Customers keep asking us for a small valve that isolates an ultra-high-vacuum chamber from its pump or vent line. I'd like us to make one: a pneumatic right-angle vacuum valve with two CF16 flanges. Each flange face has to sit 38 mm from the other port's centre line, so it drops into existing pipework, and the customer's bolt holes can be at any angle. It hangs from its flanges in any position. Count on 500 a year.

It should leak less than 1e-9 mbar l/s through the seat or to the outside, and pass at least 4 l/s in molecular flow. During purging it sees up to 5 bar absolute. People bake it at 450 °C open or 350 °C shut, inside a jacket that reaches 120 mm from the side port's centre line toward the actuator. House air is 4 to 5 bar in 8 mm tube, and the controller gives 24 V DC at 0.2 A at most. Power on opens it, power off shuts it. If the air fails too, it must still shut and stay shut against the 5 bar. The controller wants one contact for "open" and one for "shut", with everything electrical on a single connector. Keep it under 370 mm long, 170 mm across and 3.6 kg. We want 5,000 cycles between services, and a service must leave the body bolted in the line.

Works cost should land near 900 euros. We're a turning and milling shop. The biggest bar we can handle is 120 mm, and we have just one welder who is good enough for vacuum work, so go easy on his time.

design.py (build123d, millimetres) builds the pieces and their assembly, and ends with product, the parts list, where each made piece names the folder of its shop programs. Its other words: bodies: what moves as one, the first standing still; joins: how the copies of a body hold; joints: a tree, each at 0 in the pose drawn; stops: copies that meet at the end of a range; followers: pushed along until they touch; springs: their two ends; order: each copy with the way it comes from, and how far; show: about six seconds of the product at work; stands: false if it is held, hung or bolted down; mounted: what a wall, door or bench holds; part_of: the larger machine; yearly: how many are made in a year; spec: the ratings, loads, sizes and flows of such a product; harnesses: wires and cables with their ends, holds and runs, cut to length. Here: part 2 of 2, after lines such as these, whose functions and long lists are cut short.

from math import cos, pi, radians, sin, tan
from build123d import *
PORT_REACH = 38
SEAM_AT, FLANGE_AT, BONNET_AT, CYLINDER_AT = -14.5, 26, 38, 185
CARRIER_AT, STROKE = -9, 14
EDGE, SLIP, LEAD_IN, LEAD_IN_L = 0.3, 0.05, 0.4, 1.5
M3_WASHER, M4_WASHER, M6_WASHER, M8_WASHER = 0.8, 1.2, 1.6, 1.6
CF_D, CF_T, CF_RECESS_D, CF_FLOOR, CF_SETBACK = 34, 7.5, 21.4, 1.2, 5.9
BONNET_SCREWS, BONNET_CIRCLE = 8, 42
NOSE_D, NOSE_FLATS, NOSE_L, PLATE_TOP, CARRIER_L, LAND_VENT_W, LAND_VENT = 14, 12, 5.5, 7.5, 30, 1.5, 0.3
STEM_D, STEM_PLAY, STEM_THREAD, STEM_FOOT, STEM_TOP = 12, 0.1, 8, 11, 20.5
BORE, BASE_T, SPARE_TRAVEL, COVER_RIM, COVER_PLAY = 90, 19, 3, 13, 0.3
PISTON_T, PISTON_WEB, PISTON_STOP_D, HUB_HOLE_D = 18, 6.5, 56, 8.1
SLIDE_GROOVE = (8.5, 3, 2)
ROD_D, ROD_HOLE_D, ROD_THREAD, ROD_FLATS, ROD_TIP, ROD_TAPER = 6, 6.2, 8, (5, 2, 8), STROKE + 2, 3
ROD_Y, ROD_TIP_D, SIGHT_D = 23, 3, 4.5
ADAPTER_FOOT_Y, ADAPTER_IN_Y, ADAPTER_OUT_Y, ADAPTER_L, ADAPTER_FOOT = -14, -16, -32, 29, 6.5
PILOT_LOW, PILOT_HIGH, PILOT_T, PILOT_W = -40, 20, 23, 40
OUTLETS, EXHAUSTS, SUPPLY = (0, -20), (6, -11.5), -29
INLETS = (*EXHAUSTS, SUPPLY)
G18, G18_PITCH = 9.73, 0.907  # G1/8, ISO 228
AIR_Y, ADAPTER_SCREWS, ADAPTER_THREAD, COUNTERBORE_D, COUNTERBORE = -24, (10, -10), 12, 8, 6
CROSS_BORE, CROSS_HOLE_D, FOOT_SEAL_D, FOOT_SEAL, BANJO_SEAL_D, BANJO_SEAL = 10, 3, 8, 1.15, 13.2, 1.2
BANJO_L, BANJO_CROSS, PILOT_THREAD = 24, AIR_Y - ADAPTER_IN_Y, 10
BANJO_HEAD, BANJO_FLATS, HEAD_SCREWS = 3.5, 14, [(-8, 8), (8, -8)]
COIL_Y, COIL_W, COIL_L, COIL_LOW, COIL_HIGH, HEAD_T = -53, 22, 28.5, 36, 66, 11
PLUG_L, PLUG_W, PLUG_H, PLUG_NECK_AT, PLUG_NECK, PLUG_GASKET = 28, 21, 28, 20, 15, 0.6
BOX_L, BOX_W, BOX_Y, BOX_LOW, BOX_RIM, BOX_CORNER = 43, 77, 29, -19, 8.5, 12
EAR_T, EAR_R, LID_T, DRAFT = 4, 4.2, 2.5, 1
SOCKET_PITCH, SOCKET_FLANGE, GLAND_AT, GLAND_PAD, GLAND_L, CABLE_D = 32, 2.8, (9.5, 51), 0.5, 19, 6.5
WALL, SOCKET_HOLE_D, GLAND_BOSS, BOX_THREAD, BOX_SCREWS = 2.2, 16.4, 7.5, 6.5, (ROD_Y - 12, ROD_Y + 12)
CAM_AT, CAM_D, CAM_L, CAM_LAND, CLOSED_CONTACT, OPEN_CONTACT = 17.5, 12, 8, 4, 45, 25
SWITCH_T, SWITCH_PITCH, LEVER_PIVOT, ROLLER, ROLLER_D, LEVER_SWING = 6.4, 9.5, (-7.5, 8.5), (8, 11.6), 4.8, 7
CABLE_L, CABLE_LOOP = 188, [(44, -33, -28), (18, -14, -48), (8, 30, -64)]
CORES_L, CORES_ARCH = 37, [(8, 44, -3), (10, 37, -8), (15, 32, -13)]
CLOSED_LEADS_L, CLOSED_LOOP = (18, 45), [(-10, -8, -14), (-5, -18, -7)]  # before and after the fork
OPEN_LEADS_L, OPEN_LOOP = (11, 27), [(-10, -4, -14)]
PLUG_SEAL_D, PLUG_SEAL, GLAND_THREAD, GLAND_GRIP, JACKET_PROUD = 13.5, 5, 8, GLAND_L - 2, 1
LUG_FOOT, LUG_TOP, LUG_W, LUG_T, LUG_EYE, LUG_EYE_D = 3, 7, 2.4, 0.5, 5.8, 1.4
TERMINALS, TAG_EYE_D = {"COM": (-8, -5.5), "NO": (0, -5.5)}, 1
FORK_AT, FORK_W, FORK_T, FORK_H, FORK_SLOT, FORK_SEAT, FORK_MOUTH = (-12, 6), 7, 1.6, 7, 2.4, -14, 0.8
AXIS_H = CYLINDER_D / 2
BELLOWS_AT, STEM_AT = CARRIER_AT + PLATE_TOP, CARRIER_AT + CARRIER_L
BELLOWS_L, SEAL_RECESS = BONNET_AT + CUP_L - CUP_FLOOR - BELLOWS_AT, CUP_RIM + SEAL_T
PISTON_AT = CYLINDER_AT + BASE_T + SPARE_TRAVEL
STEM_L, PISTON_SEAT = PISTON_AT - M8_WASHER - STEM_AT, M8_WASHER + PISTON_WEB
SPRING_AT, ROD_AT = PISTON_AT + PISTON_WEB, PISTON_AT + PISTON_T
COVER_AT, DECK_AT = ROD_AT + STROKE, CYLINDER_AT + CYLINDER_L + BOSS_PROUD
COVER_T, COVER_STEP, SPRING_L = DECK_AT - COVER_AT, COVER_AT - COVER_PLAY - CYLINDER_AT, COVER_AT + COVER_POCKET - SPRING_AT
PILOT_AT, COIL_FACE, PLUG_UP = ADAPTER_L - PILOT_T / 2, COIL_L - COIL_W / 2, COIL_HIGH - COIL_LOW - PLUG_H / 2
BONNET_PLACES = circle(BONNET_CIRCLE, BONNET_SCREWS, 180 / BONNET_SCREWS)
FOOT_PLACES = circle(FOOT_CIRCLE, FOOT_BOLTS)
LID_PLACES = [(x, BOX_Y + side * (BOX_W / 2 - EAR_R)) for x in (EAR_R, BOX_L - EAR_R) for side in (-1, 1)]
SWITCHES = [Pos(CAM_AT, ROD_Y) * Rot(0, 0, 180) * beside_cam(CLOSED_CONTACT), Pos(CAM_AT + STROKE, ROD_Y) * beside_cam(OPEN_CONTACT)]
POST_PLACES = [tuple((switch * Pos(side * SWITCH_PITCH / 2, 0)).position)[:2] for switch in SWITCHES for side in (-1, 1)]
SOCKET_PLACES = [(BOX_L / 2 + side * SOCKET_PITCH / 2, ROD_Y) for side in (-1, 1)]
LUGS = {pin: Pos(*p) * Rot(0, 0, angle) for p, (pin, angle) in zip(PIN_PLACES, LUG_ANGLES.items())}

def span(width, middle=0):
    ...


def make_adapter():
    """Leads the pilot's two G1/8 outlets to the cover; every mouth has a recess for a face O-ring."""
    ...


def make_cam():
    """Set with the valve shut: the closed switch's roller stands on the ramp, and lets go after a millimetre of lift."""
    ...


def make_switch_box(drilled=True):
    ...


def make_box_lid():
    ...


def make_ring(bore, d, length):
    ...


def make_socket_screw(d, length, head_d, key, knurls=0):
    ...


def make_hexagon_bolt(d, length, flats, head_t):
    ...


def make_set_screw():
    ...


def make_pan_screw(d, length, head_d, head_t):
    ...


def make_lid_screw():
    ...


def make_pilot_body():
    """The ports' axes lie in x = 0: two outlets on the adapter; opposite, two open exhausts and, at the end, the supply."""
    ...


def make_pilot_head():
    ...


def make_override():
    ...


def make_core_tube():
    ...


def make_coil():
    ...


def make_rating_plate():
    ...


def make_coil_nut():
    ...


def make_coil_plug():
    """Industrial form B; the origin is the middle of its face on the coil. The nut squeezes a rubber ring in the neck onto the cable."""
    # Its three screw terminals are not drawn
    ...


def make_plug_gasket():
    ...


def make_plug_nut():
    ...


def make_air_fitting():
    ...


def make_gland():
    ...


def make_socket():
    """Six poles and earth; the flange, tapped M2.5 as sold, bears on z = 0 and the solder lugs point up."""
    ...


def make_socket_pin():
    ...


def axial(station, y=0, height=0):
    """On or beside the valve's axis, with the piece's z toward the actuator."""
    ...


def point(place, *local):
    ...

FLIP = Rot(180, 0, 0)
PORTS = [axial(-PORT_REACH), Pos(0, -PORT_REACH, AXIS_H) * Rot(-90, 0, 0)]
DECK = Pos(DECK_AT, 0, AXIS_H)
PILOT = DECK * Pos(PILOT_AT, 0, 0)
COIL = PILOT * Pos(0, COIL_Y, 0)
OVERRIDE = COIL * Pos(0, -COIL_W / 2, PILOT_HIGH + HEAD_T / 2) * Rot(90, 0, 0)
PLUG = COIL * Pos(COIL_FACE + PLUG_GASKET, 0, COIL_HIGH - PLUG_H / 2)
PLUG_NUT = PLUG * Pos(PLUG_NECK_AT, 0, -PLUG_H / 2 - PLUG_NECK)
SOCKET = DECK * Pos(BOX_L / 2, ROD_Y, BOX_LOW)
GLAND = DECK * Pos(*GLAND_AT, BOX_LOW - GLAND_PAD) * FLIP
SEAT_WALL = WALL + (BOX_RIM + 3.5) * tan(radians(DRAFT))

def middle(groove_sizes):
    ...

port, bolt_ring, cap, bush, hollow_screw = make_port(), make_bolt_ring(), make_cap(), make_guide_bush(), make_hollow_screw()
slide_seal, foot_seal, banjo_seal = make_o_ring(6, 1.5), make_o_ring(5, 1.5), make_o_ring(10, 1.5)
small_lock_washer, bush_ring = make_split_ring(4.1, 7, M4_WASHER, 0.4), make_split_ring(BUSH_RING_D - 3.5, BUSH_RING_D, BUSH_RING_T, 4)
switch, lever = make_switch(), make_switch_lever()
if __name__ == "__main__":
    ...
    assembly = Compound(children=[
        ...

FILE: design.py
        *[axial(DECK_AT - middle(SLIDE_GROOVE), y) * slide_seal for y in (ROD_Y, AIR_Y)],  # Slide seal
        axial(DECK_AT) * make_adapter(),  # Adapter-1
        *[axial(DECK_AT + FOOT_SEAL / 2, AIR_Y, h) * foot_seal for h in OUTLETS + ADAPTER_SCREWS],  # Adapter seal
        *[axial(COVER_AT + COUNTERBORE, AIR_Y, h) * FLIP * small_lock_washer for h in ADAPTER_SCREWS],  # Small lock washer
        *[axial(COVER_AT + COUNTERBORE - M4_WASHER, AIR_Y, h) * FLIP * make_socket_screw(4, 30, 7, 3) for h in ADAPTER_SCREWS],  # Adapter screw
        *[PILOT * Pos(0, y, h) * Rot(90, 0, 0) * banjo_seal for y in (ADAPTER_IN_Y - BANJO_SEAL / 2, ADAPTER_OUT_Y + BANJO_SEAL / 2) for h in OUTLETS],  # Pilot seal
        *[PILOT * Pos(0, ADAPTER_IN_Y, h) * Rot(-90, 0, 0) * hollow_screw for h in OUTLETS],  # Hollow screw
        PILOT * make_pilot_body(),  # Pilot body-1
        PILOT * Pos(0, ADAPTER_OUT_Y - PILOT_W, SUPPLY) * Rot(90, 0, 0) * make_air_fitting(),  # Air fitting-1
        COIL * Pos(0, 0, PILOT_HIGH) * make_pilot_head(),  # Pilot head-1
        *[COIL * Pos(*p, PILOT_HIGH + HEAD_T) * make_pan_screw(3, 16, 5, 2) for p in HEAD_SCREWS],  # Pilot head screw
        OVERRIDE * make_override(),  # Override-1
        COIL * Pos(0, 0, COIL_LOW) * make_core_tube(),  # Core tube-1
        COIL * Pos(0, 0, COIL_LOW) * make_coil(),  # Coil-1
        COIL * Pos(0, 0, COIL_HIGH) * make_rating_plate(),  # Rating plate-1
        COIL * Pos(0, 0, COIL_HIGH + 0.4) * make_coil_nut(),  # Coil nut-1
        PLUG * make_coil_plug(),  # Coil plug-1
        PLUG * make_plug_gasket(),  # Plug gasket-1
        PLUG * Pos(PLUG_L - 4, 0, 0) * Rot(0, 90, 0) * make_pan_screw(3, 29, 5.5, 2),  # Plug screw-1
        PLUG_NUT * make_ring(CABLE_D, PLUG_SEAL_D, PLUG_SEAL),  # Plug seal-1
        PLUG_NUT * make_plug_nut(),  # Plug nut-1
        DECK * make_switch_box(),  # Switch box-1
        *[axial(DECK_AT + SEAT_WALL, y) * make_ring(3.2, 9, M3_WASHER) for y in BOX_SCREWS],  # Box washer
        *[axial(DECK_AT + SEAT_WALL + M3_WASHER, y) * make_hexagon_bolt(3, 8, 5.5, 2) for y in BOX_SCREWS],  # Box screw
        axial(DECK_AT + CAM_AT, ROD_Y) * make_cam(),  # Cam-1
        DECK * Pos(CAM_AT, ROD_Y, (ROD_D - SLIP) / 2 + 4) * make_set_screw(),  # Set screw-1
        *[DECK * place * switch for place in SWITCHES],  # Switch
        *[DECK * place * Pos(*LEVER_PIVOT) * Rot(0, 0, swing) * lever for place, swing in zip(SWITCHES, (0, LEVER_SWING))],  # Switch lever
        *[DECK * Pos(*p, SWITCH_T / 2) * make_pan_screw(2.2, 13, 4.2, 1.8) for p in POST_PLACES],  # Switch screw
        SOCKET * make_socket(),  # Socket-1
        *[SOCKET * place * make_socket_pin() for place in LUGS.values()],  # Socket pin
        *[DECK * Pos(*p, BOX_LOW + WALL) * make_socket_screw(2.5, 5, 4.5, 2) for p in SOCKET_PLACES],  # Socket screw
        GLAND * make_gland(),  # Gland-1
        *[DECK * Pos(*p, BOX_RIM) * make_ring(3, 4, -EAR_T) for p in LID_PLACES],  # Insert
        DECK * Pos(0, 0, BOX_RIM) * make_box_lid(),  # Box lid-1
        *[DECK * Pos(*p, BOX_RIM + LID_T) * make_lid_screw() for p in LID_PLACES],  # Lid screw
    ])


def copies(name, last, first=1):
    return [f"{name}-{k}" for k in range(first, last + 1)]


def thread(male, d, pitch, start, end):
    return {"male": male, "d": d, "pitch": pitch, "from": list(start), "to": list(end)}


def on_axis(male, d, pitch, start, end, x=0):
    return {"threads": [thread(male, d, pitch, (x, 0, start), (x, 0, end))]}


def made(name, material, finish, **more):
    return {name: {"folder": name.lower().replace(" ", "_"), "material": material, "finish": finish, **more}}


def bought(name, what, finish, material, **more):
    return {name: {"bought": what, "finish": finish, "material": material, **more}}


def put(names, way=None, travel=30):
    step = {"put": [names] if isinstance(names, str) else names}
    return {**step, "from": way, "travel": travel} if way else step


def beside_tube(name, places, lift, first=1):
    """Fasteners between bonnet and cylinder come in from the side."""
    return [{"put": [f"{name}-{k}"], "path": [[lift, 0, 0], [0, 3 * y, 3 * z]]} for k, (y, z) in enumerate(places, first)]


def group(name, *steps):
    return {"group": name, "steps": list(steps)}


def soldered(copy, eyes, out, **more):
    """A harness end whose wires are hooked through these eyes, one to each, and soldered."""
    return {"on": copy, "by": "solder", "at": [sum(c) / len(eyes) for c in zip(*eyes.values())], "out": out, "pins": eyes, **more}


def socket_lugs(pins):
    """Soldered while the box is empty and on the bench; the wires leave level with its floor, under the cam's path."""
    return soldered("Socket-1", {pin: point(SOCKET * LUGS[pin], 0, 0, LUG_EYE) for pin in pins}, list(LUGS[pins[0]].x_axis.direction))


def pilot_cable():
    """One length, with the coil plug already on; its loop hangs free. The gland grips the jacket, and the cores go on to the socket."""
    # Net, terminal of the coil plug, lug of the socket, colour and current
    cores = [("+24V", "1", "3", "brown", COIL_AMPS), ("0V", "2", "4", "blue", COIL_AMPS), ("PE", "PE", "PE", "green-yellow", 0)]
    jacket_end = GLAND_THREAD + JACKET_PROUD
    return {"name": "Pilot cable", "after": "Gland-1",
            "ends": {"coil": {"on": "Coil-1", "drawn": "Coil plug-1", "by": "ferrule", "at": point(PLUG_NUT, 0, 0, PLUG_SEAL), "out": DOWN},
                     "jacket": {"on": "Gland-1", "by": "strip", "at": point(GLAND, 0, 0, -jacket_end), "along": UP},
                     "socket": socket_lugs([lug for _, _, lug, _, _ in cores])},
            "holds": {"gland": {"by": "Gland-1", "at": point(GLAND, 0, 0, GLAND_GRIP), "along": UP}},
            "runs": [["coil", CABLE_L, *[point(DECK, *p) for p in CABLE_LOOP], "gland", GLAND_GRIP + jacket_end, "jacket"],
                     {"via": ["jacket", CORES_L, *[point(DECK, *p) for p in CORES_ARCH], "socket"], "dressed": True}],
            "cables": [{"kind": "3G0.75 heat-resistant PVC cable", "d": CABLE_D, "from": "coil", "to": "jacket",
                        "cores": [[net, pin, pin, colour, amps] for net, pin, _, colour, amps in cores]}],
            "wires": [[net, f"jacket.{pin}", f"socket.{lug}", f"0.75 mm2 {colour}", amps] for net, pin, lug, colour, amps in cores]}


def switch_leads(name, number, colours, lengths, loop, out):
    """A sleeved pair from the socket, through its fork and round the pivot end of the switch; soldered to the tags once that is screwed down."""
    place = DECK * SWITCHES[number - 1]
    tags = {tag: point(place, *p) for tag, p in TERMINALS.items()}
    return {"name": f"{name} switch leads", "after": "Gland-1",
            "ends": {"socket": socket_lugs(list(colours)), "switch": soldered(f"Switch-{number}", tags, out, after="Switch screw-4")},
            "holds": {"fork": {"by": "Switch box-1", "at": point(place, *FORK_AT, FORK_SEAT), "along": list(-place.y_axis.direction)}},
            "runs": [{"via": ["socket", lengths[0], "fork", lengths[1], *[point(place, *p) for p in loop], "switch"], "cover": "sleeve"}],
            "wires": [[f"{name.upper()}_{tag}", f"socket.{pin}", f"switch.{tag}", f"0.25 mm2 PTFE {colours[pin]}", SWITCH_AMPS]
                      for pin, tag in zip(colours, tags)]}


BACK, FRONT, NEAR, FAR, UP, DOWN = [1, 0, 0], [-1, 0, 0], [0, -1, 0], [0, 1, 0], [0, 0, 1], [0, 0, -1]
S316, S316LN, S304, ALU, PBT = "stainless steel 316L", "stainless steel 316LN", "stainless steel 304", "aluminium 6061-T6", "PBT-GF30 V0"
BRIGHT, MATT, BLACK = "stainless steel", "bead-blasted stainless steel", "black plastic"  # blasted outside only, with knife edges and seal faces capped
A2, FKM = (BRIGHT, S304), ("black rubber", "rubber FKM")
PILOT_UNIT = "four-way solenoid pilot valve G1/8, orifice 4, 10 bar, coil 24 V DC 2.5 W"
PLUG_UNIT = "solenoid connector, industrial form B, 2 poles and earth, with screw and cable nut for 6 to 8 mm"
SOCKET_UNIT = "flange socket, 6 poles and earth, solder lugs for 0.75 mm2, 250 V 10 A"
SWITCH_UNIT = "subminiature microswitch with roller lever and solder tags, normally open, 50 V 1 A"
CLOSURE = ["Carrier-1", "Sealing disc-1", "Disc pin-1"]
LINE_BAR, AIR_BAR = 5, 5
VOLTS, WATTS, SWITCH_AMPS = 24, 2.5, 1
COIL_AMPS = round(WATTS / VOLTS, 2)
THRUST = round(AIR_BAR / 10 * pi / 4 * BORE ** 2)

product = {
    "name": "Pneumatic all-metal right-angle vacuum valve DN16 CF",
    "yearly": 500,
    "pieces": {
        **made("Body", S316, MATT),
        **made("Seat end", S316LN, BRIGHT),
        **made("Port", S316LN, MATT),
        **made("Bolt ring", S316LN, BRIGHT),
        **made("Sealing disc", "nickel alloy 625", "silver"),
        **made("Carrier", S316, BRIGHT, **on_axis(False, STEM_THREAD, 1.25, CARRIER_L, CARRIER_L - STEM_FOOT - 2)),
        **made("Bellows", S316, BRIGHT),
        **made("Bellows flange", S316, BRIGHT),
        **made("Bonnet", S316, BRIGHT),
        **made("Standoff tube", S304, MATT),
        **made("Standoff flange", S304, BRIGHT),
        **made("Stem", "stainless steel 303", BRIGHT, threads=[
            thread(True, STEM_THREAD, 1.25, (0, 0, start), (0, 0, end)) for start, end in ((-2.5, -STEM_FOOT), (STEM_L + PISTON_SEAT, STEM_L + STEM_TOP))]),
        **made("Guide bush", "bronze CuAl10", "bronze"),
        **made("Cylinder", ALU, "#8fa62e paint", inside="aluminium"),
        **made("Piston", ALU, "aluminium", **on_axis(False, 4, 0.7, PISTON_T, PISTON_T - ROD_THREAD - 1.5, ROD_Y)),
        **made("Closing spring", "spring steel", "blackened steel"),  # chrome-silicon wire, for 150 C
        **made("Cover", ALU, "aluminium"),
        **made("Air tube", S304, BRIGHT),
        **made("Adapter", ALU, "aluminium"),
        **made("Hollow screw", "brass C360", "nickel", **on_axis(True, G18, G18_PITCH, BANJO_CROSS - 3, -BANJO_L)),
        **made("Indicator rod", "stainless steel 17-4PH", BRIGHT, **on_axis(True, 4, 0.7, -1.6, -ROD_THREAD)),
        **made("Cam", "brass C360", "brass"),
        **made("Switch box", PBT, BLACK),
        **made("Box lid", PBT, BLACK),
        **made("Inner spring", "spring steel", "blackened steel"),  # chrome-silicon wire, for 150 C
        **bought("Cap", "protective cap for CF16 flanges", "clear", "LDPE", grams=2, flexible=True),
        **bought("Port gasket", "CF16 copper gasket", "copper", "copper OFHC"),
        **bought("Bonnet seal", "metal C-ring 32 x 2.4, silver plated", "silver", "nickel alloy 625", grams=2),
        **bought("Disc pin", "ISO2338 2.5x12", BRIGHT, S316),
        **bought("Bonnet screw", "ISO4762 M6x20", *A2),  # fitted with anti-seize for the bake
        **bought("Cylinder bolt", "ISO4017 M6x25", *A2),
        **bought("Lock washer", "lock washer DIN 7980, size 6", *A2),
        **bought("Small lock washer", "lock washer DIN 7980, size 4", BRIGHT, S316),
        **bought("Piston washer", "ISO7089 M8", *A2),
        **bought("Piston nut", "all-metal lock nut ISO 7042 M8", *A2, **on_axis(False, STEM_THREAD, 1.25, 0, 8)),
        **bought("Guide band", "split PTFE guide ring 90 x 87 x 5.8", "brown plastic", "PTFE", flexible=True),
        **bought("Retaining ring", "snap ring for bores 100 x 2.5", "blackened steel", "spring steel", flexible=True),
        **bought("Bush ring", "snap ring for bores 18 x 1.2", BRIGHT, "stainless spring steel 301", flexible=True),
        **bought("Cover pin", "slotted spring pin ISO 8752 3x6", "blackened steel", "spring steel"),
        **bought("Stem seal", "ORING 12x2", *FKM),
        **bought("Piston seal", "ORING 84x3", *FKM),

        **bought("Cover seal", "ORING 94.5x3", *FKM),
        **bought("Hub seal", "ORING 7.5x1.5", *FKM),
        **bought("Slide seal", "ORING 6x1.5", *FKM),
        **bought("Adapter seal", "ORING 5x1.5", *FKM),
        **bought("Pilot seal", "ORING 10x1.5", *FKM),
        **bought("Adapter screw", "ISO4762 M4x30", *A2),
        **bought("Pilot body", PILOT_UNIT, "#b9812b paint", ALU, grams=130, threads=[
            *[thread(False, G18, G18_PITCH, (0, ADAPTER_OUT_Y, h), (0, ADAPTER_OUT_Y - PILOT_THREAD, h)) for h in OUTLETS],
            *[thread(False, G18, G18_PITCH, (0, ADAPTER_OUT_Y - PILOT_W, h), (0, ADAPTER_OUT_Y - PILOT_W + PILOT_THREAD, h)) for h in INLETS],
            *[thread(False, 3, 0.5, (x, COIL_Y + y, PILOT_HIGH), (x, COIL_Y + y, PILOT_HIGH - 6)) for x, y in HEAD_SCREWS]]),
        **bought("Pilot head", PILOT_UNIT, BLACK, "PA6-GF30", grams=10, **on_axis(False, 8, 0.75, COIL_LOW - PILOT_HIGH, COIL_LOW - PILOT_HIGH - 10)),
        **bought("Pilot head screw", PILOT_UNIT, *A2, **on_axis(True, 3, 0.5, 0, -16)),
        **bought("Override", PILOT_UNIT, *A2),
        **bought("Core tube", PILOT_UNIT, *A2, **on_axis(True, 8, 0.75, -8, COIL_HIGH - COIL_LOW + 6)),
        **bought("Coil", PILOT_UNIT, "#a9623a plastic", "PA6-GF30", grams=55,
                 threads=[thread(False, 3, 0.5, (COIL_FACE, 0, PLUG_UP), (COIL_FACE - 6, 0, PLUG_UP))]),
        **bought("Rating plate", PILOT_UNIT, "aluminium", ALU),
        **bought("Coil nut", PILOT_UNIT, "brass", "mild steel S235", **on_axis(False, 8, 0.75, 0, 5)),
        **bought("Air fitting", "compression fitting G1/8 for 8 mm tube", "#5d4a33 paint", "brass CW617N", **on_axis(True, G18, G18_PITCH, 0, -7)),
        **bought("Coil plug", PLUG_UNIT, BLACK, "PA6", grams=18),
        **bought("Plug gasket", PLUG_UNIT, "white rubber", "silicone"),
        **bought("Plug screw", PLUG_UNIT, *A2, **on_axis(True, 3, 0.5, -20, -29)),
        **bought("Plug seal", PLUG_UNIT, "black rubber", "rubber NBR"),
        **bought("Plug nut", PLUG_UNIT, "#c4b99f plastic", "PA6"),
        **bought("Gland", "cable gland M12 x 1.5 for 3.5 to 7 mm", "#cfcfc6 plastic", "PA6", **on_axis(True, 12, 1.5, 0, -GLAND_THREAD)),
        **bought("Socket", SOCKET_UNIT, BLACK, "PA6-GF30", threads=[thread(False, 2.5, 0.45, (x, 0, 0), (x, 0, -SOCKET_FLANGE)) for x in span(SOCKET_PITCH)]),
        **bought("Socket pin", SOCKET_UNIT, "silver", "brass C360"),
        **bought("Socket screw", "ISO4762 M2.5x5", *A2),
        **bought("Switch", SWITCH_UNIT, BLACK, "PBT-GF30", grams=2),
        **bought("Switch lever", SWITCH_UNIT, *A2),
        **bought("Switch screw", "TAPPING 2.2x13", *A2),
        **bought("Set screw", "ISO4026 M3x4", *A2),
        **bought("Box screw", "ISO4017 M3x8", *A2),
        **bought("Box washer", "large washer ISO 7093, size 3", *A2),
        **bought("Insert", "INSERT M3x4", "brass", "brass C360"),
        **bought("Lid screw", "slotted countersunk screw ISO 2009 M3x6", *A2, **on_axis(True, 3, 0.5, -1.65, -6)),
    },
    "bodies": {
        "frame": ["Body-1"],
        "plug": [*CLOSURE, "Stem-1", "Piston-1", "Guide band-1", "Piston seal-1",
                 "Hub seal-1", "Slide seal-1", *copies("Piston washer", 2), "Piston nut-1", "Indicator rod-1", "Cam-1", "Set screw-1"],
        "closed lever": ["Switch lever-1"],
        "open lever": ["Switch lever-2"],
        "axial ring": ["Bolt ring-1", "Cap-1"],
        "side ring": ["Bolt ring-2", "Cap-2"],
        "override": ["Override-1"],
    },
    "joins": [
        # TIG under argon: both ports inside their bores, before the seat end goes on; the side port's outer bead stops short underneath
        # and leaves its socket open to air. The seat end is welded right through, with its root bare to the purge gas.
        ["Port-1", "Seat end-1", "weld"], ["Port-2", "Body-1", "weld"], ["Seat end-1", "Body-1", "weld"],
        # The bellows is laser welded to the lips of flange and carrier, and leak tested with them; its moving end stands under springs.
        ["Bellows-1", "Bellows flange-1", "weld"],
        ["Standoff tube-1", "Bonnet-1", "weld"], ["Standoff flange-1", "Standoff tube-1", "weld"],
        ["Guide bush-1", "Bonnet-1", "press"], ["Guide bush-2", "Cylinder-1", "press"], ["Disc pin-1", "Carrier-1", "press"],
        ["Cover pin-1", "Cylinder-1", "press"], ["Cap-1", "Bolt ring-1", "press"], ["Cap-2", "Bolt ring-2", "press"],
        ["Retaining ring-1", "Cylinder-1", "snap"], ["Bush ring-1", "Cylinder-1", "snap"],
        *[[insert, "Switch box-1", "press"] for insert in copies("Insert", 4)],  # knurled and set hot
        # Screwed, and locked or sealed with an anaerobic compound good for 180 C
        ["Indicator rod-1", "Piston-1", "glue"], ["Set screw-1", "Cam-1", "glue"], *[[screw, "Cover-1", "glue"] for screw in copies("Box screw", 2)],
        *[[screw, "Pilot body-1", "glue"] for screw in (*copies("Hollow screw", 2), "Air fitting-1")],
    ],
    "joints": [
        {"name": "lift", "type": "slide", "on": "frame", "moves": "plug", "at": [CYLINDER_AT, 0, AXIS_H], "axis": BACK, "range": [0, STROKE]},
        *[{"name": name, "type": "hinge", "on": "frame", "moves": name, "at": point(DECK * place, *LEVER_PIVOT), "axis": UP, "range": swing}
          for name, place, swing in zip(("closed lever", "open lever"), SWITCHES, ([0, LEVER_SWING], [-LEVER_SWING, 0]))],
        {"name": "override", "type": "hinge", "on": "frame", "moves": "override", "at": point(OVERRIDE, 0, 0, 0), "axis": FAR, "range": [0, 90]},  # a quarter turn
        # With its cap off and no bolts in, a ring also slides back along its stub
        *[{"name": name, "type": "hinge", "on": "frame", "moves": name, "at": point(place, 0, 0, CF_T / 2), "axis": axis}
          for name, place, axis in zip(("axial ring", "side ring"), PORTS, (BACK, FAR))],
    ],
    "stops": [{"joint": "lift", "at": 0, "between": ["Sealing disc-1", "Seat end-1"]},
              {"joint": "lift", "at": STROKE, "between": ["Piston-1", "Cover-1"]}],
    "followers": [{"joint": "closed lever", "between": ["Switch lever-1", "Cam-1"], "toward": 1},
                  {"joint": "open lever", "between": ["Switch lever-2", "Cam-1"], "toward": 1}],
    "springs": [*[{"copy": spring, "from": ["plug", [SPRING_AT, 0, AXIS_H]], "to": ["frame", [SPRING_AT + SPRING_L, 0, AXIS_H]]}
                  for spring in ("Closing spring-1", "Inner spring-1")],
                {"copy": "Bellows-1", "from": ["plug", [BELLOWS_AT, 0, AXIS_H]], "to": ["frame", [BELLOWS_AT + BELLOWS_L, 0, AXIS_H]]}],
    # The socket is the only supply: 1 and 2 close when the valve is shut, 5 and 6 when it is open, 3 and 4 feed the coil
    "harnesses": [pilot_cable(),
                  switch_leads("Closed", 1, {"1": "red", "2": "orange"}, CLOSED_LEADS_L, CLOSED_LOOP, FAR),
                  switch_leads("Open", 2, {"5": "white", "6": "violet"}, OPEN_LEADS_L, OPEN_LOOP, DOWN)],
    "order": [
        group("seat", put("Port-1"), put("Bolt ring-1", BACK), put("Seat end-1", BACK)),
        group("side port", put("Port-2"), put("Bolt ring-2", FAR)),
        group("housing", put("Body-1"), put("@side port", NEAR), put("@seat", FRONT)),
        group("plug", put("Carrier-1"), put("Bellows-1", BACK), put("Bellows flange-1", BACK), put("Stem-1", BACK, 50)),
        group("cylinder", put("Cylinder-1"), put(["Guide bush-2", "Cover pin-1"], BACK, 80), put("Bush ring-1", BACK, 80), put("Stem seal-1", FRONT)),
        group("piston", put("Piston-1"), put("Guide band-1", FRONT), put(["Piston seal-1", "Slide seal-1"], BACK), put("Indicator rod-1", BACK)),
        group("cover", put("Cover-1"), put("Cover seal-1", FRONT), put(copies("Slide seal", 3, 2), BACK), put("Air tube-1", BACK, 65),
              put(copies("Adapter seal", 4), BACK), put("Adapter-1", BACK),
              put(copies("Small lock washer", 2), FRONT, 45), put(copies("Adapter screw", 2), FRONT, 70)),
        group("pilot", put(["Pilot body-1", "Pilot head-1", *copies("Pilot head screw", 2), "Override-1", "Core tube-1", "Coil-1", "Rating plate-1", "Coil nut-1"]),
              put("Air fitting-1", NEAR)),
        group("box", put("Switch box-1"), put(copies("Insert", 4), UP), put(["Socket-1", *copies("Socket pin", 7)], DOWN),
              put(copies("Socket screw", 2), UP, 40), put("Gland-1", DOWN)),
        put("Bonnet-1"), put("Standoff tube-1", BACK), put("Standoff flange-1", BACK), put("Guide bush-1", FRONT), put("@plug", FRONT, 215),
        put("@cylinder", BACK, 60), *beside_tube("Lock washer", FOOT_PLACES, -10, BONNET_SCREWS + 1), *beside_tube("Cylinder bolt", FOOT_PLACES, -30),
        put("Piston washer-1", BACK, 70), put("@piston", BACK, 70), put("Hub seal-1", BACK, 100), put("Piston washer-2", BACK, 100), put("Piston nut-1", BACK, 100),
        put("Closing spring-1", BACK, 100), put("Inner spring-1", BACK, 100), put("@cover", BACK, 110), put("Retaining ring-1", BACK, 70),
        put("Sealing disc-1", FRONT), put("Disc pin-1", UP), put("Bonnet seal-1", FRONT, 70), put("@housing", FRONT, 70),
        *beside_tube("Lock washer", BONNET_PLACES, 10), *beside_tube("Bonnet screw", BONNET_PLACES, 30),
        put(copies("Pilot seal", 2), FAR, 10), put(copies("Pilot seal", 4, 3), NEAR), put("@pilot", NEAR), put(copies("Hollow screw", 2), FAR, 26),
        put(["@box", "Cam-1"], BACK, 70), put(copies("Box washer", 2), BACK, 10), put(copies("Box screw", 2), BACK, 12), put("Set screw-1", UP),
        put(["Switch-1", "Switch lever-1"], UP), put(["Switch-2", "Switch lever-2"], UP), put(copies("Switch screw", 4), UP),
        put("Plug gasket-1", BACK), put(["Coil plug-1", "Plug seal-1", "Plug nut-1"], BACK), put("Plug screw-1", BACK, 40),
        put("Box lid-1", UP), put(copies("Lid screw", 4), UP),
        put("Port gasket-1", FRONT), put("Cap-1", FRONT), put("Cap-2", NEAR),
    ],
    "show": [{"move": {"lift": lift}, "seconds": 1.5} for lift in (STROKE, 0, STROKE, 0)],
    "stands": False,
    "mounted": ["Port-1", "Port-2"],
    "part_of": "ultra-high vacuum system",
    "spec": {
        "mates": [["Bolt ring-1", "CF16 flange", [-PORT_REACH, 0, AXIS_H], FRONT], ["Bolt ring-2", "CF16 flange", [0, -PORT_REACH, AXIS_H], NEAR],
                  ["Pilot body-1", "G1/8"]],
        "vacuum": ["Body-1", "Seat end-1", "Port-1", "Port-2", *CLOSURE, "Bellows-1", "Bellows flange-1", "Bonnet seal-1"],
        # The body bakes at 450 C open and 350 C closed; the cylinder bears 150 C, pilot and switch box 80 C
        "mbar": 1e-10, "bake_c": 450, "bar": LINE_BAR, "volts": VOLTS, "watts": WATTS, "grams": 3200,
        "work": [{"drive": "lift", "by": "fluid", "out": "lift", "travel": STROKE, "newtons": 2000, "rated": THRUST}],
        "loads": [{"in": "Body-1", "bar": LINE_BAR}, {"in": "Cylinder-1", "bar": AIR_BAR}, {"joint": "lift", "newtons": THRUST}],
        "flows": [
            {"of": "nitrogen", "bar": LINE_BAR, "in": point(PORTS[0], 0, 0, 4), "out": point(PORTS[1], 0, 0, 4),
             "open": {"lift": STROKE}, "shut": {"lift": 0}, "bore": 15},
            *[{"of": "air", "bar": AIR_BAR, "in": point(PILOT, 0, ADAPTER_OUT_Y - 5, h), "out": [station, -35, AXIS_H], "bore": 3}
              for h, station in zip(OUTLETS, (PISTON_AT - SPARE_TRAVEL / 2, COVER_AT - STROKE / 2))]],
    },
}
